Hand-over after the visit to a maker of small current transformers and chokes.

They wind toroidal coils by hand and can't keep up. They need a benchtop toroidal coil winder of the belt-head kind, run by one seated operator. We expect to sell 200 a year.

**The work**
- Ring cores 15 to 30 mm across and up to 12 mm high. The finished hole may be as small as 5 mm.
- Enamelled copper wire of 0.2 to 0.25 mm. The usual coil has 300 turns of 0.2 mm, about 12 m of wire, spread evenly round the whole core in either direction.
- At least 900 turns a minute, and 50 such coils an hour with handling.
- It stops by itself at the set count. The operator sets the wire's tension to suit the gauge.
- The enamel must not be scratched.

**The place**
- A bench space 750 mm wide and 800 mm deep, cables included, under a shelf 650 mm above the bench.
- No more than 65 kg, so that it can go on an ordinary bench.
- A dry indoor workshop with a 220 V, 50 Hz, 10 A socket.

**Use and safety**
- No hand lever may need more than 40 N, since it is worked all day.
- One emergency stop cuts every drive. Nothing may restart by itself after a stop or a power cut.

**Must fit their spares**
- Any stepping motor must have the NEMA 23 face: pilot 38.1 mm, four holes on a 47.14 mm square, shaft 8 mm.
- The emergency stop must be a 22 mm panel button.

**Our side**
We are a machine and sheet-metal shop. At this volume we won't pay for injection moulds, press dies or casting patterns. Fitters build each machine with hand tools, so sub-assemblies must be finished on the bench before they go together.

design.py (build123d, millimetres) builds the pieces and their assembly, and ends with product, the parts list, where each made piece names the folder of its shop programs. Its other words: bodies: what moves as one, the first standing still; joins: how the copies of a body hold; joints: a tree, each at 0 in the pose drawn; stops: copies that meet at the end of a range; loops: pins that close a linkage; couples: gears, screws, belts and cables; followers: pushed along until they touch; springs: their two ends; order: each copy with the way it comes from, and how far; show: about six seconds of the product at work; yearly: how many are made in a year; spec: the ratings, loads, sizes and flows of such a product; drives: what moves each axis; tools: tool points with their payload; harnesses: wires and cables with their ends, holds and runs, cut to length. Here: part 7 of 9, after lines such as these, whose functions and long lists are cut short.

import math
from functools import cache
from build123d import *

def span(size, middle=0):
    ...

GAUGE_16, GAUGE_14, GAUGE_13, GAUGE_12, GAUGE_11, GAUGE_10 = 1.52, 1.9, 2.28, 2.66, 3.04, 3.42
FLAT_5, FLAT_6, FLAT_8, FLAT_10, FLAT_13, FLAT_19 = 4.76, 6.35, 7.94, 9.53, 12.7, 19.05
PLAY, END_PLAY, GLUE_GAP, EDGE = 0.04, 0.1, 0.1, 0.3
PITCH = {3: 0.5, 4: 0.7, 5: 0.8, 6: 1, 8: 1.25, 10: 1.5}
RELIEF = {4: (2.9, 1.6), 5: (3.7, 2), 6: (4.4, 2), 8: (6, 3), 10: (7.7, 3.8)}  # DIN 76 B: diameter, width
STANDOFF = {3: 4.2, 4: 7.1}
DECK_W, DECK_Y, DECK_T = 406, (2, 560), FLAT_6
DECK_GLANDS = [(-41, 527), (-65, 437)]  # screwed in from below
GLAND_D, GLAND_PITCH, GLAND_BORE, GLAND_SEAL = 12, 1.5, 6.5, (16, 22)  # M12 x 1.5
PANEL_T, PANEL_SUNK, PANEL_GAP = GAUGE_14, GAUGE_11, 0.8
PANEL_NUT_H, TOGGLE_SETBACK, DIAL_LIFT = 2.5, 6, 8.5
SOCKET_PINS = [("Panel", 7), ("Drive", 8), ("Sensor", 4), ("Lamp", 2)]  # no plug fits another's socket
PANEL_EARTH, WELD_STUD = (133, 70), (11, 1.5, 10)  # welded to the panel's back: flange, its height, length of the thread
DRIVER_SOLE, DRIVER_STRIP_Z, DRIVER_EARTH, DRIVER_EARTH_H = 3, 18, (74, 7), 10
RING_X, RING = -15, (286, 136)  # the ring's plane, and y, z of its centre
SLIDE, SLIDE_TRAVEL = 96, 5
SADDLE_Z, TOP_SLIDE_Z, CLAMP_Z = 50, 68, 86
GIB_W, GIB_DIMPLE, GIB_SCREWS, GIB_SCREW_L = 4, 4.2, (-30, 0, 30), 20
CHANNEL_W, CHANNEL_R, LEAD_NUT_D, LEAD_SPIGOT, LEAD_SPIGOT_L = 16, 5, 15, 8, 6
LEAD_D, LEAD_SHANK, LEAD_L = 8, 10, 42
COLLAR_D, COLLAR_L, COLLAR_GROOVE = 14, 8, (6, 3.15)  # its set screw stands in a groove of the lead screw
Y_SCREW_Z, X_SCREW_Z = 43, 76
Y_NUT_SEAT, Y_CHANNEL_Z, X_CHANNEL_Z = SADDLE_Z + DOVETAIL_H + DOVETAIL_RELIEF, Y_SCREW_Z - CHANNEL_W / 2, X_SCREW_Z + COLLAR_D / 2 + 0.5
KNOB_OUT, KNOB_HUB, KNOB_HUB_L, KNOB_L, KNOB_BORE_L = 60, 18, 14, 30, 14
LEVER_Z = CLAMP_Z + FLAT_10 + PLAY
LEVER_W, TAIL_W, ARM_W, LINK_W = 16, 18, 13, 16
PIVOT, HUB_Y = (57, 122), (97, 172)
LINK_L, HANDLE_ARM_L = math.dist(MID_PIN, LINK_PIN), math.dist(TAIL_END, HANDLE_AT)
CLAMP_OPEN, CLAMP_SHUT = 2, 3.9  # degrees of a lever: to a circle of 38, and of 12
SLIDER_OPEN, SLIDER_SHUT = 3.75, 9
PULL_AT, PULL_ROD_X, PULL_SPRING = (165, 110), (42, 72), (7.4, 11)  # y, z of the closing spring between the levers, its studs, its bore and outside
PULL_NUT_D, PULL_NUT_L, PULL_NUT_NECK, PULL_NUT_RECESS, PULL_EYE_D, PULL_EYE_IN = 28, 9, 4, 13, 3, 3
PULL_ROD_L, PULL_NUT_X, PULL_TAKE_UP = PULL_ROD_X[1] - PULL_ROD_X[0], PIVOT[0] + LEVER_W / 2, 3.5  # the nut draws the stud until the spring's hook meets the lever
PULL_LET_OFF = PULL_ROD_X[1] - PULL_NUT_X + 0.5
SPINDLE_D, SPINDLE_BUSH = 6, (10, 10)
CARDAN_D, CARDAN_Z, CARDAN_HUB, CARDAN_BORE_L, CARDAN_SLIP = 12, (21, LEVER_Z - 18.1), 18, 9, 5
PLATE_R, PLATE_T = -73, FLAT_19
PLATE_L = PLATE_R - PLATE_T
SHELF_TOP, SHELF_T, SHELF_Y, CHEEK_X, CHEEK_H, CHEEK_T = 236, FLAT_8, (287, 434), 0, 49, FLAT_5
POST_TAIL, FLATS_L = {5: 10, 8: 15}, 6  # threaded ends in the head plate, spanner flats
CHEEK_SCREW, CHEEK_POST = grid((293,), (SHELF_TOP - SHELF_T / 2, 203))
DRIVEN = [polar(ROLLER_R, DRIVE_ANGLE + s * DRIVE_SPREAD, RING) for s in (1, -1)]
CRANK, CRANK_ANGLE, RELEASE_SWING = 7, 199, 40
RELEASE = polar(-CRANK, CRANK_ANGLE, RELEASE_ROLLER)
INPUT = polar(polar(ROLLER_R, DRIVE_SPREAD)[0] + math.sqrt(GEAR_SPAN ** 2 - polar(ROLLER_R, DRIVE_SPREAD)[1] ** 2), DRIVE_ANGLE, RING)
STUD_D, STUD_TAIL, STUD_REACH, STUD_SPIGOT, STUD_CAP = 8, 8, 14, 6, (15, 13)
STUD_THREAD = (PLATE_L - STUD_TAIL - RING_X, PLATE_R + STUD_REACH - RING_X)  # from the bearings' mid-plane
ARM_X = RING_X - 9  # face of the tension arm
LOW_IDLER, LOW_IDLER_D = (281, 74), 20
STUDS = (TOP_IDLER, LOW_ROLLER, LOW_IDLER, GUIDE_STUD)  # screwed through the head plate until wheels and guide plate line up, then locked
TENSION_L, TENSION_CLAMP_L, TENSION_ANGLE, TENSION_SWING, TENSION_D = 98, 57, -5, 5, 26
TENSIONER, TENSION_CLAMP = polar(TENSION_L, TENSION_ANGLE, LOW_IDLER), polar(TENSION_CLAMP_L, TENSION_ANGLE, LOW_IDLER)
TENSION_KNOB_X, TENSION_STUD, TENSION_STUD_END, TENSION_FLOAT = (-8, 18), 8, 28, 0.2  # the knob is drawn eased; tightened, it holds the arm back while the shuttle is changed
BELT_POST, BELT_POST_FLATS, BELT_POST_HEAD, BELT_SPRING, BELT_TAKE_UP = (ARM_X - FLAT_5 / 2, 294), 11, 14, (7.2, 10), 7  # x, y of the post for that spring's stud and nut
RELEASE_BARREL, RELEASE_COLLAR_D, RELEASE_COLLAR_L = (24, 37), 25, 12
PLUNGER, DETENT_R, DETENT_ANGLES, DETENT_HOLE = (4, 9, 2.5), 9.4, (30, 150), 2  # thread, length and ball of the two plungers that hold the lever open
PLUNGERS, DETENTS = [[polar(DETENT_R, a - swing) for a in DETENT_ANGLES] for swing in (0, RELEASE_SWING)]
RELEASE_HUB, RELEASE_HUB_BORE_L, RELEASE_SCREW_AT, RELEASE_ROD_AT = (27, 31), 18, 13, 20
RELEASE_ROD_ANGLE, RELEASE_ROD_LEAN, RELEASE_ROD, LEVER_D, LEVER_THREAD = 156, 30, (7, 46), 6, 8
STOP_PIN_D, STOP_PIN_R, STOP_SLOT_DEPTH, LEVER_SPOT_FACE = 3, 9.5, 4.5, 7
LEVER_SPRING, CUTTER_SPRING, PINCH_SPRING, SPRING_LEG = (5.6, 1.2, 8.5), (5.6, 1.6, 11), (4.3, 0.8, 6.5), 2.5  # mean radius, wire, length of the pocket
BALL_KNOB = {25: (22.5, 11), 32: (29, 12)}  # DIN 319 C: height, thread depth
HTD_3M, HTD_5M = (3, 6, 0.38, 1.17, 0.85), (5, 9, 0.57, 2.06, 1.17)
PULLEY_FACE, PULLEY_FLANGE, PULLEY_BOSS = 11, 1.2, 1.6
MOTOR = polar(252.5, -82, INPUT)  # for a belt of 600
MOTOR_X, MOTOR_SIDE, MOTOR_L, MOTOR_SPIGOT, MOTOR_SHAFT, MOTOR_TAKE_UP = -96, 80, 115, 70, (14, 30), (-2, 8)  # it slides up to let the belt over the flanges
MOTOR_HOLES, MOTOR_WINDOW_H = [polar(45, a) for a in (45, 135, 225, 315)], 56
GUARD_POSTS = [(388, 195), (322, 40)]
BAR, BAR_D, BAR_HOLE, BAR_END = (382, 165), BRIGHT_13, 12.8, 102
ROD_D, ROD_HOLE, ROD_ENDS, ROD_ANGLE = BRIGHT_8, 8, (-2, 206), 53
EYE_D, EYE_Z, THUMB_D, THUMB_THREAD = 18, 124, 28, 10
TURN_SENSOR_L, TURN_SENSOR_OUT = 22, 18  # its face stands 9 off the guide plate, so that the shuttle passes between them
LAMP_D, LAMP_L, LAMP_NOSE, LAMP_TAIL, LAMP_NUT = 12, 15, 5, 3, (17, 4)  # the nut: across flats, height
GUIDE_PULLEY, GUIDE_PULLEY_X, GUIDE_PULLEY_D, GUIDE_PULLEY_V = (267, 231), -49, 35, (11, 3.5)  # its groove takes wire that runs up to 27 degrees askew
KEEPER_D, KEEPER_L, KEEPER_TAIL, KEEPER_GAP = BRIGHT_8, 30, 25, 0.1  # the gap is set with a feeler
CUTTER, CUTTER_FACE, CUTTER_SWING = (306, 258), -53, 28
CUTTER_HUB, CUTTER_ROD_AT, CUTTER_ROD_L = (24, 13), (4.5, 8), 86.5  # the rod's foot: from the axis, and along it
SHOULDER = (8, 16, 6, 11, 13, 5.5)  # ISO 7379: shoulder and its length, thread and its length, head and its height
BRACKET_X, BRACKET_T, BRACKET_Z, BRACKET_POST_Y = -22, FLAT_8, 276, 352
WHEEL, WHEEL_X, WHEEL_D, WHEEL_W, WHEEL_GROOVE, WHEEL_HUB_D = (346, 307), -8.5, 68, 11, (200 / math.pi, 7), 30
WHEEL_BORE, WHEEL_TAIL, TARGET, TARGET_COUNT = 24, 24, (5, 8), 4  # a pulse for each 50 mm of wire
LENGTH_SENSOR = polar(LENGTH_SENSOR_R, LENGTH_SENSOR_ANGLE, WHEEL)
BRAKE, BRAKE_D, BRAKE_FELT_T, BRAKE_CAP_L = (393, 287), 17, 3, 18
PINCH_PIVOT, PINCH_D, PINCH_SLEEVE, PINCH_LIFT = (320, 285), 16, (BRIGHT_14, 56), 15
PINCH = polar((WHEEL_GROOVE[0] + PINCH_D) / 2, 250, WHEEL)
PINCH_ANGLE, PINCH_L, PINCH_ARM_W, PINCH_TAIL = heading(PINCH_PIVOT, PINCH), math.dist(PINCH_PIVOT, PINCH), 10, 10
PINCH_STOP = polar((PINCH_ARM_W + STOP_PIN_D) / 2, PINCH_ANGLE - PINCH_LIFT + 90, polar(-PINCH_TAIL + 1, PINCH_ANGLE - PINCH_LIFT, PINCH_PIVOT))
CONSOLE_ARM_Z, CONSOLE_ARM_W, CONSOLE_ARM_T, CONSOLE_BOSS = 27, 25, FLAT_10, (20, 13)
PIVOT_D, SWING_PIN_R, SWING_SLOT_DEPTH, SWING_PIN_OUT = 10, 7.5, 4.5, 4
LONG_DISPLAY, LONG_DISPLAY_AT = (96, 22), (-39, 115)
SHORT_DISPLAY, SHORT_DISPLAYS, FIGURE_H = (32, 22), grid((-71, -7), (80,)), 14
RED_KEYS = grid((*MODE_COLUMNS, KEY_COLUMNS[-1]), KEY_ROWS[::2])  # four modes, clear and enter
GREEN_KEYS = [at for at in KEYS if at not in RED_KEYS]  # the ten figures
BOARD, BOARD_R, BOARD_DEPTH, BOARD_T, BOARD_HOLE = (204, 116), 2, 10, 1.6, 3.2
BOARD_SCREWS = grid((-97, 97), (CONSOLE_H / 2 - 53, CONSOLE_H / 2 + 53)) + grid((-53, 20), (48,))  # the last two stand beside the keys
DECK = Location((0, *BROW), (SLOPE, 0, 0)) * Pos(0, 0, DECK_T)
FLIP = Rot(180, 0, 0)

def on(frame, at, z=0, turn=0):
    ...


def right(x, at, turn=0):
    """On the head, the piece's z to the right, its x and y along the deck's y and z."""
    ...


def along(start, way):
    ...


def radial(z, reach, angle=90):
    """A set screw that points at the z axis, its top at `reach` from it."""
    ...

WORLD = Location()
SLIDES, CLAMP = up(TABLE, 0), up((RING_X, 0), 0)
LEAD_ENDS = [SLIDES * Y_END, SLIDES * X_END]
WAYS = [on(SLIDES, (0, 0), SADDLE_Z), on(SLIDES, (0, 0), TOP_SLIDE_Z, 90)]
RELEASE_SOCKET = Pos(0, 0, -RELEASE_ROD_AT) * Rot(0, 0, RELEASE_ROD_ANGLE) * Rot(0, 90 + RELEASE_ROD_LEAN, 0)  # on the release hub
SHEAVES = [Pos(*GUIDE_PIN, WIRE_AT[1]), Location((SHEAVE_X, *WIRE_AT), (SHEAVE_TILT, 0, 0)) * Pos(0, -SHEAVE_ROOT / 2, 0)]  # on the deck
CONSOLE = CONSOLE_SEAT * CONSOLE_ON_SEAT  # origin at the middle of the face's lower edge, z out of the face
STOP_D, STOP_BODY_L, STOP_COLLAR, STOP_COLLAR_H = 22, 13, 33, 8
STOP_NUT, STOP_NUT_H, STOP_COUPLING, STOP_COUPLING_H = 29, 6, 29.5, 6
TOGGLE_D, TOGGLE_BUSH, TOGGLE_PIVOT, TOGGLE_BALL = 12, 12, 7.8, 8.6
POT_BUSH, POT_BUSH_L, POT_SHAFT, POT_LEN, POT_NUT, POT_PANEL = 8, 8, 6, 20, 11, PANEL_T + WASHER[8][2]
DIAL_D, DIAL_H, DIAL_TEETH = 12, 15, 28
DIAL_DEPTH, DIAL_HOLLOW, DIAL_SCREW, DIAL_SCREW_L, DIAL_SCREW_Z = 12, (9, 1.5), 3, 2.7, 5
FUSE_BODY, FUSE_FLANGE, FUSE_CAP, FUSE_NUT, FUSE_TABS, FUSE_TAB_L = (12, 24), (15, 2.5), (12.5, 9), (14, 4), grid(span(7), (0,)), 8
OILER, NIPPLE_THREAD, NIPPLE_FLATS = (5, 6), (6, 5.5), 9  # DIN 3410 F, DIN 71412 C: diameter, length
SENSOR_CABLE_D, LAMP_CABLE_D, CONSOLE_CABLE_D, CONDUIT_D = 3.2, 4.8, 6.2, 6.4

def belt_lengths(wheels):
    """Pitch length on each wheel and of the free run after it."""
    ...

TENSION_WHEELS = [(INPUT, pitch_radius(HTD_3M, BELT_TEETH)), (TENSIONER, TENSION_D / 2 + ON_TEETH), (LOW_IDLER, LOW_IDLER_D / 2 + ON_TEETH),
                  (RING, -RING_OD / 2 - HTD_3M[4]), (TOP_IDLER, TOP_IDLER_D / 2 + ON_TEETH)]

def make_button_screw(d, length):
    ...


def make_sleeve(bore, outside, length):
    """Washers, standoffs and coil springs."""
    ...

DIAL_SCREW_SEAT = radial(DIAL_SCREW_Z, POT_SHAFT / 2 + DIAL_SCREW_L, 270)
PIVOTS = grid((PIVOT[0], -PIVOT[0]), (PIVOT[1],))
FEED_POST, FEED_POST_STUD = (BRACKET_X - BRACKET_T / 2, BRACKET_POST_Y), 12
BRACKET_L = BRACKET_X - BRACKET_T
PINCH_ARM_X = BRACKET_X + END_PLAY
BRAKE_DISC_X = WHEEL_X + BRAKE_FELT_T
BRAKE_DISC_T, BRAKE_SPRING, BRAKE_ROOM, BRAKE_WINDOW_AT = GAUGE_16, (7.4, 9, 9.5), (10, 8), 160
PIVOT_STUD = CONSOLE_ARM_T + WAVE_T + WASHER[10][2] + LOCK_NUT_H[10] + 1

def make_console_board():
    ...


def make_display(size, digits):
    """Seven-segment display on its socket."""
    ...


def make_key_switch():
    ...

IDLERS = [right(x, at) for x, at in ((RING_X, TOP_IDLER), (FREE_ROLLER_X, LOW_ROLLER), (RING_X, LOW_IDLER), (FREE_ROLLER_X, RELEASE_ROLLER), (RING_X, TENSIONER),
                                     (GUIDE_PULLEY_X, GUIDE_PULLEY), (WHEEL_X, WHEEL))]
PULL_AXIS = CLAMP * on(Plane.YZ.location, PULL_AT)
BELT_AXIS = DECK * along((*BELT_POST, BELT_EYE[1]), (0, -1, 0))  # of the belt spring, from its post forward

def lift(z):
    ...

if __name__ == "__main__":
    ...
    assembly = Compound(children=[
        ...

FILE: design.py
        *[on(CONSOLE, at) * FLIP * make_sleeve(3, STANDOFF[3], BOARD_DEPTH) for at in BOARD_SCREWS],  # Board standoff
        CONSOLE * lift(-BOARD_DEPTH - BOARD_T) * make_console_board(),  # Console board-1
        *[on(CONSOLE, at, -BOARD_DEPTH - BOARD_T) * FLIP * make_button_screw(3, 8) for at in BOARD_SCREWS],  # Board screw
        on(CONSOLE, LONG_DISPLAY_AT, -BOARD_DEPTH) * make_display(LONG_DISPLAY, 8),  # Count display-1
        *[on(CONSOLE, at, -BOARD_DEPTH) * make_display(SHORT_DISPLAY, 3) for at in SHORT_DISPLAYS],  # Program display
        *[on(CONSOLE, at, -BOARD_DEPTH) * make_key_switch() for at in RED_KEYS],  # Function key switch
        *[on(CONSOLE, at, -BOARD_DEPTH) * make_key_switch() for at in GREEN_KEYS],  # Number key switch
    ])


# ================================================================ pieces
def xyz(vector):
    return [round(v, 5) + 0 for v in vector]


def spot(frame, *at):
    return xyz((frame * Pos(*at or (0, 0, 0))).position)


def way(frame, *towards):
    return xyz(((frame * Pos(*towards or (0, 0, 1))).position - frame.position).normalized())


def male(d, z0, z1, *spots, frame=WORLD, pitch=None, outside=True):
    return [{"male": outside, "d": d, "pitch": pitch or PITCH[d], "from": spot(frame, *at, z0), "to": spot(frame, *at, z1)} for at in spots or [(0, 0)]]


def female(*sizes, **more):
    return male(*sizes, **more, outside=False)


def made(material, finish, *names):
    return {name: {"folder": name.lower().replace(" ", "_"), "material": material, "finish": finish} for name in names}


def standard(size, *names, finish="zinc steel"):
    return {name: {"bought": size, "finish": finish} for name in names}


def bought(unit, *parts, **more):
    """Each part is (name, material, finish, grams)."""
    return {name: {"bought": unit, "material": material, "finish": finish, "grams": grams, **more} for name, material, finish, grams in parts}


S235, DC01, C45, FREE_STEEL, STAINLESS = "mild steel S235", "steel DC01", "steel C45", "free-cutting steel 11SMnPb30", "stainless steel 304"
ALLOY_STEEL = "alloy steel 42CrMo4"  # drawn bar, quenched and tempered as sold
AL_6061, AL_5052, BRASS, BRONZE, ACETAL = "aluminium 6061-T6", "aluminium 5052-H32", "brass C360", "phosphor bronze", "acetal (POM)"
GREY, BLUE, NICKEL, BLACKENED, PHOSPHATED = "#c9cbcd paint", "#1f6fc6 paint", "nickel", "blackened steel", "#5a4f47 steel"
ANODISED_BLACK, ANODISED_GREY = "black anodised", "#8a8b86 anodised"
CREAM, BROWN, BLACK, RED, GREEN = "#e9e1bd plastic", "#6f2417 plastic", "black plastic", "#d01f1f plastic", "#22b45e plastic"

PIECES = {
    **made(DC01, GREY, "Cabinet hood", "Cabinet side", "Service side", "Side cover", "Rear cover", "Cabinet floor", "Recess frame", "Panel frame"),
    **made(DC01, "black paint", "Belt guard", "Guard top", "Guard gusset"),
    **made("galvanised steel DX51D", "zinc steel", "Electrics plate"),
    **made(S235, BLUE, "Deck"),
    **made(S235, "#16336b paint", "Console arm"),
    **made(S235, GREY, "Table foot"),
    **made(S235, "zinc steel", "Motor bracket"),
    **made(S235, BLACKENED, "Pedestal", "Head plate", "Tension arm"),
    **made(S235, NICKEL, "Y end plate", "X end plate", "Clamp base", "Right lever", "Left lever", "Middle link", "Side link", "Handle arm", "Swivel block", "Pinch arm",
           "Sensor bracket", "Lamp bracket", "Console pivot", "Console bracket"),
    **made(S235, PHOSPHATED, "Top plate"),
    **made(C45, NICKEL, "Slide base", "Saddle", "Top slide", "Slider", "Lead screw", "Release shaft", "Support bar", "Loop rod", "Loop boss", "Sensor rod"),
    **made(C45, "steel", "Pivot post", "Link bush", "Roller spindle", "Feed shaft", "Feed gear", "Stepper pinion", "Roller shaft", "Input shaft", "Roller pinion",
           "Idler stud", "Guide stud", "Short stud", "Pulley stud", "Wheel axle", "Pinch shaft"),
    **made(FREE_STEEL, NICKEL, "Thrust collar", "Clamp handle", "Tension stud", "Knurled nut", "End washer", "Guard post", "Tension post",
           "Tension sleeve", "Eye post", "Thumb screw", "Keeper pin", "Feed post", "Pinch sleeve",
           "Pinch collar", "Drag stud", "Cutter hub", "Console post"),
    **made(ALLOY_STEEL, NICKEL, "Cutter lever", "Guide pin"),
    **made(ALLOY_STEEL, BLACKENED, "Release lever"),
    **made(FREE_STEEL, BLACKENED, "Stud cap", "Release hub", "Roller barrel", "Input barrel", "Guide post", "Cheek post", "Belt spring post"),
    **made(FREE_STEEL, PHOSPHATED, "Cutter base"),
    **made("bearing steel 100Cr6", "polished steel", "Shuttle ring"),
    **made("spring steel", "polished steel", "Shuttle tongue"),
    **made(C45, BLACKENED, "Loading guide"),
    **made("tool steel O1", "steel", "Cutter blade"),
    **made("tool steel O1", BLACKENED, "Anvil"),
    **made(STAINLESS, "polished steel", "Guide plate"),
    **made(STAINLESS, "stainless steel", "Drag disc", "Eyelet bracket"),
    **made(BRONZE, "bronze", "Gib", "Y lead nut", "X lead nut", "Slider guide"),
    **made(BRONZE, "#6b5538 bronze", "Release barrel", "Release collar"),
    **made(BRASS, "brass", "Wheel hub", "Pinch pin"),
    **made(AL_5052, "aluminium", "Front panel", "Console case", "Console back"),
    **made(AL_6061, "aluminium", "Gear case", "Stepper plate", "Belt pulley", "Drive roller", "Head shelf", "Head cheek", "Head back", "Top idler"),
    **made(AL_6061, ANODISED_GREY, "Console end"),
    **made(AL_6061, ANODISED_BLACK, "Handwheel", "Bar collar", "Sensor clamp", "Feed bracket"),
    **made(ACETAL, "white plastic", "Lower roller", "Release roller", "Low idler", "Guide pulley"),
    **made(ACETAL, CREAM, "Tension roller", "Tension knob", "Measuring wheel", "Pinch roller", "Drag nut"),
    **made("PA12", BLACK, "Pulley guard"),
    **made("phenolic laminate", BROWN, "Head gear", "Loop plate", "Loop shoe"),
    **made(C45, "#6f2417 paint", "Cutter block"),
    **made("cast polyurethane", "#b9802f plastic", "Core roller"),
    **made("cast polyurethane", "#55565a plastic", "Idler tyre"),
    **made("rubber PU", "black rubber", "Roller tyre"),
    **made("felt", "white felt", "Loop felt", "Drag felt"),
    **made("PET", "#c8ebf6 plastic", "Console overlay"),
    **made("FR4", "green plastic", "Console board"),

    **standard("ISO4762 M3x8", "Sensor lock screw", finish=BLACKENED),
    **standard("ISO4762 M3x25", "Pinch stop screw"),
    **standard("ISO4762 M4x5", "Swivel lock screw"),
    **standard("ISO4762 M4x10", "Stepper screw"),
    **standard("ISO4762 M4x12", "X plate screw"),
    **standard("ISO4762 M4x25", "Clamp stop screw", "Cutter block screw"),
    **standard("ISO4762 M4x70", "Guide plate screw", finish=BLACKENED),
    **standard("ISO4762 M5x10", "Sensor rod screw", finish=BLACKENED),
    **standard("ISO4762 M5x12", "Y plate screw", "Clamp base screw"),
    **standard("ISO4762 M5x16", "Feed post screw", "Spring post screw"),
    **standard("ISO4762 M5x30", "Top plate screw"),
    **standard("ISO4762 M5x45", "Gear case screw"),
    **standard("ISO4762 M6x8", "Console lock screw", finish=BLACKENED),
    **standard("ISO4762 M6x12", "Table screw", "Slide base screw"),
    **standard("ISO4762 M6x12", "Pedestal screw", finish=BLACKENED),
    **standard("ISO4762 M6x16", "Foot screw", "Handle arm screw", "Motor screw"),
    **standard("ISO4762 M6x20", "Link screw"),
    **standard("ISO4762 M6x30", "Swivel screw"),
    **standard("ISO4762 M8x20", "Console post bolt"),
    **standard("ISO4762 M8x25", "Pedestal bolt", "Head plate bolt"),
    **standard("ISO7380 M3x8", "Panel screw", "Sensor bracket screw", "Board screw", "Supply screw"),
    **standard("ISO7380 M3x12", "Anvil screw", "Guide roller screw"),
    **standard("ISO7380 M4x8", "Electrics plate screw", "Driver screw", "Rail screw", "Duct screw", "Guard screw", "Idler screw", "Lamp bracket screw", "Console bracket screw",
               "Clip screw", "Pulley guard screw", "Cover screw"),
    **standard("ISO10642 M3x8", "Inlet screw"),
    **standard("ISO10642 M3x12", "Middle link screw", "Cheek screw"),
    **standard("ISO10642 M3x16", "Head back screw", "Loop plate screw"),
    **standard("ISO10642 M5x12", "Deck screw"),
    **standard("ISO10642 M5x16", "Shelf screw"),
    **standard("ISO4026 M3x3", "Cardan set screw", "Pinch set screw", finish=BLACKENED),
    **standard("ISO4026 M3x4", "Collar set screw", "Pinion set screw", "Feed gear set screw", "Loading guide screw", finish=BLACKENED),
    **standard("ISO4026 M4x4", "Pulley set screw", finish=BLACKENED),
    **standard("ISO4026 M4x6", "Knob set screw", "Release set screw", finish=BLACKENED),
    **standard("ISO4026 M5x6", "Bar set screw", finish=BLACKENED),
    **standard("ISO4032 M3", "Inlet nut", "Pinch stop nut"),
    **standard("ISO4032 M5", "Earth nut", "Keeper nut", "Spring anchor nut"),
    **standard("ISO4032 M6", "Wheel axle nut"),
    **standard("ISO4032 M8", "Stud nut"),
    **standard("ISO4035 M6", "Link nut"),
    **standard("ISO7040 M10", "Pivot nut"),
    **standard("ISO7089 M6", "Table washer", "Link washer", "Handle arm washer", "Motor washer"),
    **standard("ISO7089 M8", "Potentiometer washer"),
    **standard("ISO7089 M10", "Pivot washer"),
    **standard("DIN137 M10", "Wave washer"),
    **bought("hardened dowel pin 3 m6 x 8, ISO 8734", *[(name, "bearing steel", "steel", 0.44) for name in ("Cutter stop pin", "Blade dowel")]),
    **bought("hardened dowel pin 3 m6 x 10, ISO 8734", *[(name, "bearing steel", "steel", 0.55) for name in ("Slider stop pin", "Release stop pin", "Swing stop pin")]),
    **bought("hardened dowel pin 3 m6 x 12, ISO 8734", ("Loop stop pin", "bearing steel", "steel", 0.66)),
    **bought("hardened dowel pin 4 m6 x 16, ISO 8734", ("Arm stop pin", "bearing steel", "steel", 1.6)),
    **standard("ISO2338 4x10", "Table dowel", finish="steel"),
    **bought("grooved pin 5 x 8, ISO 8740", ("Wheel target", "steel", "zinc steel", 1.2)),
    **standard("ISO2338 5x12", "Pedestal dowel", finish="steel"),
    **standard("CLINCH M3", "Panel clinch nut", "Case clinch nut", "Supply clinch nut"),
    **standard("CLINCH M4", "Plate clinch nut", "Back clinch nut", "Clip clinch nut", "Cover clinch nut"),
    **standard("CLINCH M5", "Deck clinch nut"),
    **standard("CLINCH M6", "Foot clinch nut"),
    **standard("STANDOFF M3x10", "Board standoff"),
    **standard("STANDOFF M4x10", "Floor standoff"),
    **standard("STUD M5x16", "Earth stud"),
    **standard("ISO4762 M5x8", "Earth screw"),
    **standard("GLAND M12", "Cable gland", "Deck gland", finish=BLACK),
    **standard("BEARING 686", "Idler bearing outer ring", "Idler bearing inner ring", finish="steel"),
    **standard("BEARING 688", "Roller bearing outer ring", "Roller bearing inner ring", finish="steel"),
    **standard("BEARING 6900", "Input bearing outer ring", "Input bearing inner ring", finish="steel"),

    **bought("tapered rubber foot 28 x 30, for an M6 screw", ("Rubber foot", "rubber", "black rubber", 15)),
    **bought("low emergency stop button 22 mm, flat head 40 x 11, 24 above the panel, twist release, 2 NC", ("Emergency stop body", "PA6", "light grey plastic", 14), ("Emergency stop head", "PA6", RED, 14),
             ("Emergency stop nut", "PA6", "grey plastic", 4), ("Emergency stop contacts", "PA6", "grey plastic", 28)),
    **bought("lit rocker switch with a broad bezel 31 x 25, rocker 22 x 16, cut-out 28.5 x 22, 2-pole, 16 A, 230 V", ("Mains switch housing", "PA6", BLACK, 11.2), ("Mains switch rocker", "PC", RED, 3.8)),
    **bought("push button 16 mm, oblong 18 x 24, spring return, 1 changeover, 3 A 250 V", ("Push button body", "PA6", BLACK, 7), ("Push button cap", "PC", GREEN, 1.2),
             ("Push button nut", "PA6", BLACK, 0.5)),
    **bought("LED panel meter, 3 digits, 0 to 10 V, 24 V 0.5 W, cut-out 31 x 17, snap-in", ("Speed display", "ABS", "#2a2a2c plastic", 8)),
    **bought("toggle switch M12 with a short lever of 15, on-on, SPDT, 10 A 250 V", ("Toggle switch bush", "brass", NICKEL, 10), ("Toggle switch case", "bakelite", BLACK, 11),
             ("Toggle switch lever", "brass", NICKEL, 5.5)),
    **bought("panel nut M12x1, 14 across flats", ("Toggle nut", "brass", NICKEL, 1.2)),
    **bought("rotary potentiometer 24 mm, 10k linear, round shaft 20, M8", ("Potentiometer body", "steel", "zinc steel", 20), ("Potentiometer shaft", "aluminium", "aluminium", 2.2),
             ("Potentiometer nut", "steel", NICKEL, 1.5)),
    **bought("control knob with set screw, 12 x 15, 6 mm shaft, aluminium", ("Speed knob", "aluminium", ANODISED_BLACK, 3.4), ("Speed knob screw", "steel", BLACKENED, 0.11)),
    **bought("enclosed power supply 24 V 108 W, 4.5 A, 129 x 97 x 30, with 7 barrier terminals", ("Power supply", "aluminium", "aluminium", 320), ("Power supply terminals", "PA6", BLACK, 20)),
    **bought("clip-on cover for a barrier strip of 7 ways, pitch 9.5", ("Terminal cover", "PC", "clear", 1.4), flexible=True),
    **bought("stepper driver 24 V, 2.8 A, step and direction, 118 x 76 x 34", ("Stepper driver", "aluminium", BLACK, 250), ("Stepper driver terminals", "PA6", "green plastic", 10)),
    **bought("brushless driver 230 V 400 W with braking, 160 x 100 x 55", ("Brushless driver", "aluminium", BLACK, 735), ("Brushless driver terminals", "PA6", "green plastic", 15)),
    **bought("DIN rail EN 60715 35 x 7.5, 240 long", ("DIN rail", "steel", "zinc steel", 87)),
    **bought("miniature circuit breaker 2-pole C4, 230 V, for a DIN rail", ("Circuit breaker", "PA6", "light grey plastic", 135)),
    **bought("contactor 3-pole 9 A with auxiliary contacts 1 NO + 1 NC, coil 24 V DC with diode", ("Contactor", "PA6", "grey plastic", 170)),
    **bought("interface relay 24 V, 1 changeover, gold contacts", ("Relay", "PA6", "blue plastic", 29)),
    **bought("screw terminal for a 35 mm rail with a socket for a plug-in bridge, 2.5 mm2 24 A", ("Rail terminal", "PA6", "grey plastic", 3.3), ("Rail terminal bar", "brass", NICKEL, 5)),
    **bought("earth terminal 2.5 mm2, its sprung metal foot snaps on the rail", ("Earth terminal", "PA6", "#9db52c plastic", 3), ("Earth terminal bar", "brass", NICKEL, 9)),
    **bought("panel fuse holder M12x1 with fuse 2 A slow, 5 x 20, 6.3 mm tabs", ("Fuse holder", "PA6", BLACK, 6), ("Fuse holder nut", "PA6", BLACK, 0.3)),
    **bought("rail end stop, 8 wide", ("Rail end stop", "PA6", "grey plastic", 8)),
    **bought("plug-in bridge for 2 rail terminals, 24 A", ("Mains bridge", "PA6", RED, 0.1), ("Mains bridge comb", "copper", NICKEL, 0.9)),
    **bought("plug-in bridge for 3 rail terminals, 24 A", ("Control bridge", "PA6", RED, 0.15), ("Control bridge comb", "copper", NICKEL, 1.4)),
    **bought("slotted wiring duct 25 x 40, 350 long", ("Wiring duct", "PVC", "grey plastic", 48)),
    **bought("slotted wiring duct 25 x 40, 110 long", ("Cross duct", "PVC", "grey plastic", 15)),
    **bought("cover for wiring duct 25, 350 long", ("Duct cover", "PVC", "grey plastic", 22), flexible=True),
    **bought("cover for wiring duct 25, 110 long", ("Cross duct cover", "PVC", "grey plastic", 7), flexible=True),
    **bought("self-adhesive cable tie mount 19 x 19", ("Tie mount", "PA6", "white plastic", 0.8)),
    **bought(f"nylon P-clip {SENSOR_CABLE_D}, for M4", ("Head cable clip", "PA6", BLACK, 0.4)),
    **bought(f"nylon P-clip {LAMP_CABLE_D}, for M4", ("Rear cable clip", "PA6", BLACK, 0.5)),
    **bought(f"nylon P-clip {CONSOLE_CABLE_D}, for M4", ("Panel cable clip", "PA6", BLACK, 0.6)),
    **bought(f"nylon P-clip {CONDUIT_D}, for M4", ("Conduit clip", "PA6", BLACK, 0.6)),
    **bought("spring lock washer M5, DIN 127 B, 5.1 x 9.2 x 1.2", ("Earth lock washer", "steel", "zinc steel", 0.4)),
    **bought("aluminium weld stud M5x10 with a broad flange, for earthing", ("Panel earth stud", "aluminium", "aluminium", 0.9)),
    **bought("IEC appliance inlet C14, 10 A, with fuse 5 A slow, 5 x 20, screwed, 6.3 mm tabs", ("Mains inlet", "PA6", BLACK, 18)),
    **{name: piece for use, pins in SOCKET_PINS for mount, kind, grams in (("panel", "socket", 11.6), ("cable", "plug", 23))
       for name, piece in bought(f"circular {mount} {kind} GX16, {pins} pins, 5 A", (f"{use} {kind}", "zinc", NICKEL, grams)).items()},
    **bought("panel nut M16x1, 18 across flats", ("Rear socket nut", "brass", NICKEL, 1.4)),
    **bought("gland lock nut M12x1.5", ("Gland nut", "PA6", BLACK, 0.4)),
    **bought("six-lobe knob 60, bore 8, cross-tapped M4", ("Lobed knob", "bakelite", BLACK, 62)),
    **bought("ball knob DIN 319 C32 mm, M6", ("Release ball knob", "bakelite", RED, 23)),
    **bought("ball knob DIN 319 C25 mm, M6", ("Cutter ball knob", "bakelite", RED, 11)),
    **bought("self-locking set screw M4x20 with nylon patch, DIN 267-28", ("Gib screw", "steel", BLACKENED, 1.6)),
    **bought("self-locking countersunk socket screw M3x10 with nylon patch, DIN 267-28", ("Shaft end screw", "steel", BLACKENED, 0.6)),
    **bought("self-locking button head screw M3x8 with nylon patch, DIN 267-28", ("Console back screw", "steel", "zinc steel", 0.6), ("Eyelet bracket screw", "steel", "zinc steel", 0.6)),
    **bought("shoulder screw 8 x 16, M6, ISO 7379, 12.9", ("Cutter pivot screw", "steel", "steel", 14)),
    **bought("shim ring for a shaft of 8, 14 across, 0.3 thick, from a set of 0.1 to 0.5, DIN 988", ("Cutter shim", "steel", "steel", 0.25)),
    # A tension spring's lengths are those between what it is hooked to, without the hooks' bows
    **bought("tension spring with hooks, wire 1.8, 11 outside, free length 67, 4.6 N/mm, initial tension 37 N", ("Clamp spring", "spring steel", "steel", 19)),
    **bought("tension spring with hooks, wire 1.4, 10 outside, free length 42, 2.8 N/mm, initial tension 12 N", ("Belt spring", "spring steel", BLACKENED, 8)),
    **bought("compression spring, wire 0.8, 9 outside, free length 12.5, 2.5 N/mm", ("Drag spring", "spring steel", "steel", 0.5)),
    **bought("left-hand torsion spring with axial legs, wire 1.2, 12.4 outside, 5 coils, wound up 60 degrees", ("Lever spring", "spring steel", "steel", 1.6)),
    **bought("right-hand torsion spring with axial legs, wire 1.6, 12.8 outside, 5 coils, wound up 48 degrees", ("Cutter spring", "spring steel", "steel", 2.9)),
    **bought("right-hand torsion spring with axial legs, wire 0.8, 9.4 outside, 6 coils, wound up 115 degrees", ("Pinch spring", "spring steel", "steel", 0.6)),
    **bought("sintered bronze bush 6 x 10 x 10", ("Spindle bush", "sintered bronze", "bronze", 3.3)),
    **bought("sintered bronze bush 6 x 10 x 16", ("Feed bush", "sintered bronze", "bronze", 5.3)),
    **bought("sintered bronze bush 8 x 12 x 20", ("Tension arm bush", "sintered bronze", "bronze", 8.3)),
    **bought("wave spring washer for a bearing of 16, 12 x 15.8, 1.6 high free, 20 N at 1", ("Roller wave washer", "spring steel", "steel", 0.13)),
    **bought("wave spring washer for a bearing of 22, 16 x 21.8, 1.8 high free, 35 N at 1", ("Input wave washer", "spring steel", "steel", 0.3)),
    **bought("wrapped bush with PTFE lining 10 x 12 x 8, ISO 3547", ("Lever bush", "bronze", "bronze", 2.1)),
    **bought("press-in ball oiler 5 x 6, DIN 3410 F", ("Way oiler", "brass", "brass", 0.6)),
    **bought("grease nipple M6x1, angled 90 degrees, DIN 71412 C", ("Grease nipple", "steel", "zinc steel", 7)),
    **bought("flanged ceramic wire eyelet, bore 3, shank 6, 5 long", ("Wire eyelet", "alumina", "#e8c9d0 plastic", 0.5)),
    **bought("wire guide roller 16 x 5 on a ball bearing, ceramic groove 12, bore 3", ("Guide roller", "aluminium", ANODISED_GREY, 2), ("Guide roller inner ring", "bearing steel", "steel", 0.6)),
    **bought("spring ball plunger M4x9, ball 2.5, stroke 0.8, 12 to 18 N, with locking patch", ("Ball plunger", "steel", BLACKENED, 0.7)),
    **bought("parallel key DIN6885 A 2 x 2 x 8", ("Roller key", "steel", "steel", 0.24)),
    **bought("parallel key DIN6885 A 3 x 3 x 32", ("Gear key", "steel", "steel", 2.2)),
    **bought("parallel key DIN6885 A 3 x 3 x 16", ("Pulley key", "steel", "steel", 1.1)),
    **bought("NEMA stepper motor 23, 56 x 56, D shaft 8, 1.2 N m", ("Stepper motor caps", "aluminium", "aluminium", 105.8), ("Stepper motor stator", "steel", "black paint", 584.8),
             ("Stepper motor shaft", "steel", "steel", 9.4), ("Stepper motor leads", "PVC", BLACK, 0.36)),
    **bought("telescopic double cardan shaft 12, bores 6, 2 N m", ("Cardan hub", "steel", "steel", 9), ("Cardan cross", "steel", "steel", 2), ("Cardan sleeve", "steel", "steel", 27),
             ("Cardan slip shaft", "steel", "steel", 12)),
    **bought("brushless motor 230 V 300 W, 3000 rpm, 0.95 N m, flange 80, keyed shaft 14, Hall sensors", ("Head motor case", "aluminium", "black paint", 2340),
             ("Head motor shaft", "steel", "steel", 62)),
    **bought("timing pulley round-tooth 5 mm, 20 teeth, for 9 wide, bore 10 with keyway", ("Input pulley", "aluminium", "aluminium", 26)),
    **bought("timing pulley round-tooth 5 mm, 18 teeth, for 9 wide, bore 14 with keyway", ("Motor pulley", "aluminium", "aluminium", 22)),
    **bought("timing belt round-tooth 5 mm, 9 wide, endless, 600 long", ("Motor belt", "rubber", "black rubber", 20), flexible=True),
    **bought(f"timing belt round-tooth 3 mm, 6 wide, endless, {HTD_3M[0] * round(sum(map(sum, belt_lengths(TENSION_WHEELS))) / HTD_3M[0])} long",
             ("Tension belt", "rubber", "black rubber", 9), flexible=True),
    **bought("reflex light sensor M6x0.75 with spot lens, range 5 to 15, 24 V, PNP, 5 kHz", ("Turn sensor", "brass", NICKEL, 4)),
    **bought("sensor nut M6x0.75", ("Turn sensor nut", "brass", NICKEL, 0.7)),
    **bought("inductive sensor M8x1, 24 V, PNP, range 2", ("Length sensor", "brass", NICKEL, 11)),
    **bought("sensor nut M8x1", ("Length sensor nut", "brass", NICKEL, 1.3)),
    **bought("LED spot lamp M12x1 with a hexagon collar, 24 V 1 W", ("Work lamp", "brass", NICKEL, 13)),
    **bought("sensor nut M12x1", ("Lamp nut", "brass", NICKEL, 4.5)),
    **bought("seven-segment LED display, 8 digits 14 high, common cathode, 96 x 22", ("Count display", "ABS", "#77787a plastic", 16)),
    **bought("seven-segment LED display, 3 digits 14 high, common cathode, 32 x 22", ("Program display", "ABS", "#77787a plastic", 6)),
    **bought("key switch 10 x 10 with cap 12 x 10.5, 50 mA", ("Function key switch", "PA6", "#cf3b38 plastic", 1.2), ("Number key switch", "PA6", "#3f8a57 plastic", 1.2)),  # the caps move when pressed
}

THREADS = {
    "Lead screw": male(LEAD_D, -LEAD_L, -COLLAR_L - END_PLAY),
    "Y lead nut": female(LEAD_D, *span(LEAD_NUT_D), (0, Y_NUT_SEAT - Y_SCREW_Z), frame=Plane.YZ.location),
    "X lead nut": female(LEAD_D, *span(LEAD_NUT_D), (0, X_SCREW_Z - TOP_SLIDE_Z), frame=Plane.YZ.location),
    "Gib screw": male(4, -GIB_SCREW_L, 0),
    "Lobed knob": female(4, LEAD_D / 2, KNOB_HUB / 2, frame=radial(KNOB_HUB_L / 2, 0)),
    "Clamp handle": male(6, RELIEF[6][1], FLAT_8),
    "Handle arm": female(6, 0, FLAT_8, (0, 0), (HANDLE_ARM_L, 0)),
    "Tension stud": male(5, 6, PULL_ROD_L),
    "Left lever": female(5, *span(LEVER_W, -PIVOT[0]), (PULL_AT[0], PULL_AT[1] - LEVER_Z), frame=Plane.YZ.location),
    "Knurled nut": female(5, 0, PULL_NUT_L - 2),
    "Cardan hub": female(3, SPINDLE_D / 2, CARDAN_D / 2, frame=radial(CARDAN_BORE_L / 2 - CARDAN_HUB, 0)),
    "Head plate": female(STUD_D, PLATE_L, PLATE_R, *STUDS, BAR, GUIDE_PULLEY, TENSION_CLAMP) + female(5, PLATE_L, PLATE_R, *GUARD_POSTS, CHEEK_POST),
    **dict.fromkeys(("Cheek post", "Guard post"), male(5, -POST_TAIL[5], -RELIEF[5][1])),
    "Keeper pin": male(5, -KEEPER_TAIL, 2 - PLATE_T),
    "Shaft end screw": male(3, -10, -2),
    **dict.fromkeys(("Console back screw", "Eyelet bracket screw"), male(3, -8, 0)),
    "Grease nipple": male(NIPPLE_THREAD[0], -NIPPLE_THREAD[1], 0),
    "Support bar": male(8, PLATE_R - POST_TAIL[8], PLATE_R - RELIEF[8][1]),
    "Pulley stud": male(8, -POST_TAIL[8], -RELIEF[8][1], frame=lift(PLATE_R - GUIDE_PULLEY_X)),
    "Tension post": male(8, PLATE_R - POST_TAIL[8], PLATE_R - RELIEF[8][1]) + male(TENSION_STUD, TENSION_KNOB_X[0] - 3, TENSION_STUD_END),
    "Tension knob": female(TENSION_STUD, 0, TENSION_KNOB_X[1] - TENSION_KNOB_X[0]),

    "Idler stud": male(STUD_D, *STUD_THREAD),
    "Guide stud": male(STUD_D, PLATE_L - STUD_TAIL, PLATE_R + STUD_REACH),
    "Ball plunger": male(PLUNGER[0], 0, PLUNGER[1]),
    "Release collar": female(PLUNGER[0], -RELEASE_COLLAR_L, 0, *PLUNGERS),
    "Stud cap": female(STUD_D, 0, STUD_CAP[1]),
    "Release hub": female(LEVER_D, RELEASE_ROD[0] - 1.5, RELEASE_HUB[0] / 2, frame=RELEASE_SOCKET),
    "Release lever": male(LEVER_D, 0, LEVER_THREAD) + male(LEVER_D, -BALL_KNOB[32][1] - 1, 0, frame=lift(RELEASE_ROD[1] - RELEASE_ROD[0])),
    "Release ball knob": female(LEVER_D, 0, BALL_KNOB[32][1]),
    "Cutter lever": male(LEVER_D, -BALL_KNOB[25][1] - 1, 0, frame=lift(CUTTER_ROD_L)),
    "Cutter ball knob": female(LEVER_D, 0, BALL_KNOB[25][1]),
    "Cutter pivot screw": male(SHOULDER[2], -SHOULDER[3], 0),
    "Thumb screw": male(6, RELIEF[6][1] - THUMB_THREAD, 0),
    "Eye post": female(6, EYE_Z, RING[1] - ROD_HOLE / 2),
    "Feed post": male(5, RELIEF[5][1], FEED_POST_STUD, frame=lift(BRACKET_Z - SHELF_TOP)),
    "Feed bracket": female(5, 0, FEED_POST_STUD + 1.5, frame=along((BRACKET_POST_Y, BRACKET_Z, -BRACKET_T / 2), (0, 1, 0))) + female(5, -BRACKET_T, 0, BRAKE)
    + female(8, -BRACKET_T, 0, LENGTH_SENSOR, pitch=1) + female(STOP_PIN_D, -BRACKET_T, 0, PINCH_STOP),
    "Wheel axle": male(6, -WHEEL_TAIL, 2, frame=lift(BRACKET_L - WHEEL_X)),
    "Drag stud": male(5, BRACKET_L - 1, BRACKET_X - RELIEF[5][1]) + male(5, BRAKE_DISC_X + 5, BRAKE_DISC_X + BRAKE_CAP_L + 3),
    "Drag nut": female(5, BRAKE_ROOM[1], BRAKE_CAP_L),
    "Pinch pin": male(4, PINCH_ARM_X, PINCH_ARM_X + FLAT_5 - RELIEF[4][1]),
    "Pinch arm": female(4, 0, FLAT_5, (PINCH_L, 0)),
    "Console post": male(PIVOT_D, CONSOLE_ARM_Z + CONSOLE_ARM_T, CONSOLE_ARM_Z + PIVOT_STUD),
    "Console pivot": male(PIVOT_D, -PIVOT_STUD, -CONSOLE_ARM_T),
    "Head motor case": female(6, 0, 12, *MOTOR_HOLES),
    "Motor pulley": female(4, MOTOR_SHAFT[0] / 2, 11, frame=radial(-PULLEY_FACE / 2 - PULLEY_FLANGE - 4.5, 0, 180)),
    "Turn sensor": male(6, -TURN_SENSOR_L, 0, pitch=0.75),
    "Turn sensor nut": female(6, 0, 2, pitch=0.75),
    "Length sensor": male(8, -38, 0, pitch=1),
    "Length sensor nut": female(8, 0, 3, pitch=1),
    "Work lamp": male(LAMP_D, -LAMP_NOSE - GAUGE_13, 0, pitch=1),
    "Lamp nut": female(LAMP_D, 0, LAMP_NUT[1], pitch=1),
    "Panel earth stud": male(5, 0, WELD_STUD[2]),
    "Toggle nut": female(TOGGLE_D, 0, PANEL_NUT_H, pitch=1),
    "Toggle switch bush": male(TOGGLE_D, 0.5, TOGGLE_BUSH, pitch=1),
    "Emergency stop body": male(STOP_D, -STOP_BODY_L, -0.5, pitch=1.5),
    "Emergency stop nut": female(STOP_D, -PANEL_T - STOP_NUT_H, -PANEL_T, pitch=1.5),
    "Push button body": male(16, -14, 0, pitch=1),
    "Push button nut": female(16, 0, 4, pitch=1),
    "Potentiometer body": male(POT_BUSH, 1, POT_BUSH_L, pitch=0.75),
    "Potentiometer nut": female(POT_BUSH, POT_PANEL, POT_PANEL + PANEL_NUT_H, pitch=0.75),
    "Speed knob": female(DIAL_SCREW, POT_SHAFT / 2, DIAL_D / 2, frame=radial(DIAL_SCREW_Z, 0, 270)),
    "Speed knob screw": male(DIAL_SCREW, -DIAL_SCREW_L, 0, frame=DIAL_SCREW_SEAT),
    "Brushless driver": female(5, 1, DRIVER_EARTH_H, DRIVER_EARTH),
    "Fuse holder": male(FUSE_BODY[0], -10, 0, pitch=1),
    "Fuse holder nut": female(FUSE_BODY[0], 0, FUSE_NUT[1], pitch=1),
    **{f"{use} socket": male(16, 0, 11.5, pitch=1) for use, _ in SOCKET_PINS},
    "Rear socket nut": female(16, 0, 2, pitch=1),
    **{f"{use} plug": female(16, 4.5, 11.5, pitch=1) for use, _ in SOCKET_PINS},
    "Gland nut": female(GLAND_D, 0, 3, pitch=GLAND_PITCH),
    "Deck": female(GLAND_D, -DECK_T, 0, *DECK_GLANDS, pitch=GLAND_PITCH),
}


# ================================================================ bodies, joins and motion
def copies(*names):
    """'Saddle' stands for Saddle-1, and 'Gib screw-1..3' for a row of copies."""
    found = []
    for name in names:
        piece, _, numbers = name.partition("-")
        first, _, last = (numbers or "1").partition("..")
        found += [name] if name[0] == "@" else [f"{piece}-{k}" for k in range(int(first), int(last or first) + 1)]
    return found


def joined(kind, base, *names):
    return [[copy, *copies(base), kind] for copy in copies(*names)]


def joint(kind, name, parent, frame, limits=None, axis=(0, 0, 1), **more):
    """Moves the body of the same name about, or along, an axis of the frame."""
    return {"name": name, "type": kind, "on": parent, "moves": name, "at": spot(frame), "axis": way(frame, *axis), **({"range": list(limits)} if limits else {}), **more}


def turns(travel, thread):
    return round(360 * travel / PITCH[thread])


def stop(name, at, *pair):
    return {"joint": name, "at": at, "between": copies(*pair)}


def couple(follows, drive, *pair, **how):
    return {"follows": follows, "drive": drive, "between": copies(*pair), **how}


def pin(first, second, frame, axis=(0, 0, 1)):
    return {"between": [first, second], "at": spot(frame), "axis": way(frame, *axis)}


def torsion(copy, frame, size, first, second):
    radius, _, length = size
    return {"copy": copy, "from": [first, spot(frame, radius, 0, -SPRING_LEG)], "to": [second, spot(frame, -radius, 0, length + SPRING_LEG)]}


def idler_rings(ring, k):
    return [f"Idler bearing {ring} ring-{n}" for n in (k, k + len(IDLERS))]


ROLLERS = list(enumerate(("front", "right", "left"), 1))  # the three core rollers
CARRIERS = {"front": "slider", "right": "right lever", "left": "left lever"}
IDLER_WHEELS = list(enumerate(("Top idler", "Lower roller", "Low idler", "Release roller", "Tension roller", "Guide pulley", "Wheel hub"), 1))
GUIDE_ROLLERS = list(enumerate(("first guide roller", "second guide roller"), 1))
DRIVE_ROLLERS = list(enumerate(("upper drive roller", "rear drive roller"), 1))
RAIL_DEVICES = copies("Rail end stop-1", "Earth terminal-1..3", "Rail terminal-1..4", "Circuit breaker", "Contactor", "Relay", "Rail terminal-5..16", "Earth terminal-4",
                      "Rail end stop-2")
RAIL_UNITS = [(copy, copy.replace("-", " bar-")) if copy.startswith(("Earth terminal", "Rail terminal")) else (copy,) for copy in RAIL_DEVICES]
BUTTON_NAMES = list(enumerate(("start button", "stop button", "reset button"), 1))
TOGGLE_NAMES = list(enumerate(("direction switch", "mode switch"), 1))
DIAL_NAMES = list(enumerate(("loading speed", "winding speed"), 1))
SLIDE_NAMES = list(enumerate("yx", 1))
REAR_SOCKETS, REAR_PLUGS = [[f"{use} {kind}-1" for use, _ in SOCKET_PINS] for kind in ("socket", "plug")]

BODIES = {
    "frame": copies("Cabinet hood"),
    "head motor": copies("Head motor shaft", "Motor pulley", "Pulley set screw"),
    "input shaft": copies("Input shaft", "Gear key", "Pulley key", "Head gear", "Input pulley", "Handwheel", "Belt pulley", "End washer-5..6", "Shaft end screw-5..6",
                          "Input bearing inner ring-1..2"),
    **{name: copies(f"Roller shaft-{k}", f"Roller pinion-{k}", f"Drive roller-{k}", f"Roller tyre-{k}",
                    *[f"{piece}-{2 * k - 1}..{2 * k}" for piece in ("Roller key", "End washer", "Shaft end screw", "Roller bearing inner ring")]) for k, name in DRIVE_ROLLERS},
    "shuttle": copies("Shuttle ring", "Shuttle tongue"),
    "top idler": copies("Top idler", "Idler tyre", *idler_rings("outer", 1)),
    **{wheel.lower(): copies(wheel, *idler_rings("outer", k)) for k, wheel in IDLER_WHEELS[1:6]},
    "measuring wheel": copies("Measuring wheel", "Wheel hub", "Wheel target-1..4", *idler_rings("outer", 7)),
    "release lever": copies("Release shaft", "Release hub", "Release set screw", "Release lever", "Release ball knob", "Short stud-1", "Idler screw-4", *idler_rings("inner", 4)),
    "tension arm": copies("Tension arm", "Tension arm bush", "Short stud-2", "Idler screw-5", *idler_rings("inner", 5)),
    "tension knob": copies("Tension knob"),
    "belt stud": copies("Tension stud-3"),
    "belt nut": copies("Knurled nut-2"),
    "cutter": copies("Cutter blade", "Cutter hub", "Cutter shim", "Blade dowel-1..2", "Cutter lever", "Cutter ball knob"),
    "pinch arm": copies("Pinch arm", "Pinch shaft", "Pinch collar", "Pinch set screw", "Pinch pin"),
    "pinch roller": copies("Pinch roller"),
    **{name: copies(f"Guide roller-{k}") for k, name in GUIDE_ROLLERS},
    "drag nut": copies("Drag nut"),
    "table y": copies("Saddle", "Way oiler-1", "Gib-1", "Gib screw-1..3", "Y lead nut", "X lead nut"),
    "table x": copies("Top slide", "Way oiler-2", "Gib-2", "Gib screw-4..6", "X end plate", "X plate screw-1..4", "Clamp base", "Clamp base screw-1..4", "Pivot post-1..2", "Slider guide",
                      "Top plate", "Top plate screw-1..4"),
    **{f"{axis} screw": copies(*[f"{piece}-{k}" for piece in ("Lead screw", "Thrust collar", "Collar set screw", "Lobed knob", "Knob set screw")]) for k, axis in SLIDE_NAMES},
    **{lever.lower(): copies(lever, f"Lever bush-{2 * k - 1}..{2 * k}", f"Link washer-{k + 3}",
                             *[f"{piece}-{k}" for piece in ("Link bush", "Link washer", "Link screw", "Link nut", "Handle arm", "Handle arm washer", "Handle arm screw", "Clamp handle")])
       for k, lever in enumerate(("Right lever", "Left lever"), 1)},
    "spring stud": copies("Tension stud"),
    "spring nut": copies("Knurled nut"),
    "slider": copies("Slider", "Slider stop pin", "Middle link", "Middle link screw-1..2", "Link bush-3", "Link washer-3", "Link washer-6", "Link screw-3", "Link nut-3"),
    "right link": copies("Side link-1"),
    "left link": copies("Side link-2"),
    "feed motor": copies("Stepper motor shaft", "Stepper pinion", "Pinion set screw"),
    "size screw": copies("Clamp stop screw"),
    "thumb screw": copies("Thumb screw"),
    "loop plate": copies("Loop plate", "Loop shoe", "Loop felt", "Loop boss", "Loop plate screw-1..2", "Loop rod", "Loop stop pin"),
    "console arm": copies("Console arm"),
    "console lock": copies("Console lock screw"),
    "console": copies("Console pivot", "Swing stop pin", "Wave washer-2", "Pivot washer-2", "Pivot nut-2", "Console bracket", "Console case", "Console end-1..2", "Console back",
                      "Console overlay", "Case clinch nut-1..4", "Console back screw-1..8", "Back clinch nut-1..4", "Console bracket screw-1..4", "Cable gland-1..3", "Gland nut-1..3",
                      "Board standoff-1..6", "Console board", "Board screw-1..6", "Count display", "Program display-1..2", "Function key switch-1..6", "Number key switch-1..10"),
    "emergency stop": copies("Emergency stop head"),
    "mains switch": copies("Mains switch rocker"),
    **{name: copies(f"Push button cap-{k}") for k, name in BUTTON_NAMES},
    **{name: copies(f"Toggle switch lever-{k}") for k, name in TOGGLE_NAMES},
    **{name: copies(f"Potentiometer shaft-{k}", f"Speed knob-{k}", f"Speed knob screw-{k}") for k, name in DIAL_NAMES},
}
BODIES["left lever"] += copies("Tension stud-2", "Spring anchor nut", "Clamp spring")

JOINS = [
    *joined("weld", "Cabinet hood", "Cabinet side", "Service side", "Cabinet floor", "Recess frame"),
    *joined("weld", "Cabinet floor", "Cabinet side", "Service side"),
    *joined("weld", "Recess frame", "Panel frame"),
    *joined("weld", "Belt guard", "Guard top", "Guard gusset"),
    *joined("weld", "Console pivot", "Console bracket"),
    *joined("weld", "Front panel", "Panel earth stud"),
    *joined("press", "Cabinet hood", "Deck clinch nut-1..4", "Foot clinch nut-1..4", "Clip clinch nut-1..3", "Cover clinch nut-7..10"),
    *joined("press", "Service side", "Cover clinch nut-1..6"),
    *joined("press", "Panel frame", "Panel clinch nut-1..5"),
    *joined("press", "Cabinet floor", "Floor standoff-1..4", "Earth stud"),
    *joined("press", "Electrics plate", "Plate clinch nut-1..14", "Supply clinch nut-1..2"),
    *joined("press", "Deck", "Table dowel-1..2", "Pedestal dowel-1..2"),
    *joined("press", "Saddle", "Y lead nut", "X lead nut", "Way oiler-1"),
    *joined("press", "Top slide", "Way oiler-2"),
    *joined("press", "Right lever", "Lever bush-1..2"),
    *joined("press", "Left lever", "Lever bush-3..4"),
    *joined("press", "Slider", "Slider stop pin"),
    *[join for k, name in ROLLERS for join in joined("press", CARRIERS[name].capitalize(), f"Spindle bush-{k}") + joined("glue", f"Roller spindle-{k}", f"Core roller-{k}")],
    *joined("press", "Gear case", "Feed bush-1..3"),
    *joined("glue", "Head plate", "Roller barrel-1..2", "Input barrel", "Release barrel", "Release collar"),  # retaining compound; the release bushes set on a mandrel
    *joined("press", "Roller barrel-1", "Roller bearing outer ring-2"),
    *joined("press", "Roller barrel-2", "Roller bearing outer ring-4"),
    *joined("press", "Input barrel", "Input bearing outer ring-2"),
    *joined("solder", "Shuttle ring", "Shuttle tongue"),
    *[join for k, wheel in IDLER_WHEELS for join in joined("press", wheel, *idler_rings("outer", k))],  # in the acetal wheels each pair also snaps behind a lip
    *[join for k, _ in DRIVE_ROLLERS for join in joined("overmould", f"Drive roller-{k}", f"Roller tyre-{k}")],
    *joined("press", "Release collar", "Release stop pin"),
    *joined("press", "Measuring wheel", "Wheel hub", "Wheel target-1..4"),
    *joined("press", "Feed bracket", "Pinch sleeve"),
    *joined("press", "Head shelf", "Guide pin"),
    *joined("press", "Release shaft", "Short stud-1"),
    *joined("press", "Tension arm", "Short stud-2", "Tension arm bush"),
    *joined("braze", "Loop boss", "Loop rod"),
    *joined("press", "Loop rod", "Loop stop pin"),
    *joined("press", "Pinch arm", "Pinch shaft"),
    *joined("press", "Cutter block", "Cutter stop pin"),
    *joined("press", "Cutter hub", "Blade dowel-1..2"),
    *joined("press", "Console post", "Arm stop pin"),
    *joined("press", "Console pivot", "Swing stop pin"),
    *joined("press", "Console case", "Case clinch nut-1..4", "Board standoff-1..6"),
    *joined("press", "Console back", "Back clinch nut-1..4"),
    *joined("glue", "Top idler", "Idler tyre"),
    *joined("glue", "Loop shoe", "Loop felt"),
    *joined("glue", "Eyelet bracket", "Wire eyelet"),
    *joined("glue", "Console case", "Console overlay"),
    *joined("solder", "Console board", "Count display", "Program display-1..2", "Function key switch-1..6", "Number key switch-1..10"),  # a display plugs into a soldered socket
    *joined("snap", "Front panel", "Mains switch housing", "Speed display-1..2"),
    *joined("snap", "DIN rail", *RAIL_DEVICES, "Earth terminal bar-1..4"),
    *joined("snap", "Power supply terminals", "Terminal cover"),
    *[[comb, f"Rail terminal bar-{k}", "press"] for comb, k in zip(copies("Mains bridge comb-1..2", "Control bridge comb-1..2"), (1, 3, 5, 8))],  # a comb plugs into every bar that it spans
    *[[cover, duct, "snap"] for cover, duct in zip(copies("Duct cover-1..2", "Cross duct cover"), copies("Wiring duct-1..2", "Cross duct"))],
    *joined("glue", "Cabinet floor", "Tie mount-1..7"), *joined("glue", "Electrics plate", "Tie mount-8..9"), *joined("glue", "Stepper driver", "Tie mount-10"),
    *joined("glue", "Power supply", "Tie mount-11"), *joined("glue", "Duct cover-1", "Tie mount-12..13"),
    *joined("glue", "Cutter hub", "Cutter lever"),  # retaining compound
    *joined("glue", "Pinch arm", "Pinch pin"),  # thread locker
]

# What the fitter sets once with a key is listed as fixed: gibs, idler studs, the motor's take-up, sensor clamp and rod, swivel block and eye post
# A hinge without a range that lies in one of the LOOPS goes only as far as its loop lets it
JOINTS = [
    joint("hinge", "head motor", "frame", right(MOTOR_X, MOTOR)),
    joint("hinge", "input shaft", "frame", right(PLATE_R, INPUT)),
    *[joint("hinge", name, "frame", right(PLATE_R, DRIVEN[k - 1])) for k, name in DRIVE_ROLLERS],
    joint("hinge", "shuttle", "frame", right(RING_X, RING)),  # with the release roller back, its joint is sprung open in place to link a core
    joint("hinge", "release lever", "frame", right(PLATE_R, RELEASE), (0, RELEASE_SWING)),  # fully open, it is held by the ball plungers in the hub's two holes
    joint("screw", "tension knob", "frame", right(TENSION_KNOB_X[0], TENSION_CLAMP),
          (turns(-TENSION_FLOAT, TENSION_STUD), turns(TENSION_STUD_END - TENSION_KNOB_X[0] + 0.5, TENSION_STUD)), pitch=PITCH[TENSION_STUD], comes_out=True),
    joint("hinge", "tension arm", "frame", right(ARM_X, LOW_IDLER), span(2 * TENSION_SWING)),  # its spring holds it against the belt
    joint("slide", "belt stud", "frame", BELT_AXIS, (-PULL_LET_OFF, BELT_TAKE_UP)),
    joint("screw", "belt nut", "belt stud", BELT_AXIS * lift(BELT_POST_FLATS / 2), (turns(-BELT_TAKE_UP, 5), turns(PULL_LET_OFF, 5)), pitch=PITCH[5], comes_out=True),
    *[joint("hinge", name, parent, place) for name, parent, place in zip(
        ("top idler", "lower roller", "low idler", "release roller", "tension roller", "guide pulley", "measuring wheel"),
        ("frame", "frame", "frame", "release lever", "tension arm", "frame", "frame"), IDLERS)],
    joint("hinge", "cutter", "frame", right(CUTTER_FACE, CUTTER), (0, CUTTER_SWING)),
    joint("hinge", "pinch arm", "frame", right(BRACKET_X, PINCH_PIVOT), (-PINCH_LIFT, 0)),
    joint("hinge", "pinch roller", "pinch arm", right(WHEEL_X, PINCH)),
    *[joint("hinge", name, "frame", DECK * SHEAVES[k - 1]) for k, name in GUIDE_ROLLERS],
    joint("screw", "drag nut", "frame", right(BRAKE_DISC_X, BRAKE), (turns(BRAKE_ROOM[1] - BRAKE_SPRING[2], 5), turns(BRAKE_CAP_L - BRAKE_ROOM[1] + 0.5, 5)), pitch=PITCH[5], comes_out=True),
    joint("slide", "table y", "frame", WAYS[0], span(2 * SLIDE_TRAVEL), (0, 1, 0)),
    joint("slide", "table x", "table y", WAYS[1], span(2 * SLIDE_TRAVEL), (0, -1, 0)),
    joint("hinge", "y screw", "frame", LEAD_ENDS[0], span(turns(2 * SLIDE_TRAVEL, LEAD_D))),
    joint("hinge", "x screw", "table x", LEAD_ENDS[1], span(turns(2 * SLIDE_TRAVEL, LEAD_D))),
    joint("hinge", "right lever", "table x", on(CLAMP, PIVOTS[0], LEVER_Z), (-CLAMP_OPEN, CLAMP_SHUT), after={"size screw": turns(SLIDER_SHUT, 4)}),
    joint("hinge", "left lever", "table x", on(CLAMP, PIVOTS[1], LEVER_Z)),
    joint("slide", "spring stud", "right lever", PULL_AXIS * lift(PIVOT[0]), (-PULL_LET_OFF, PULL_TAKE_UP)),
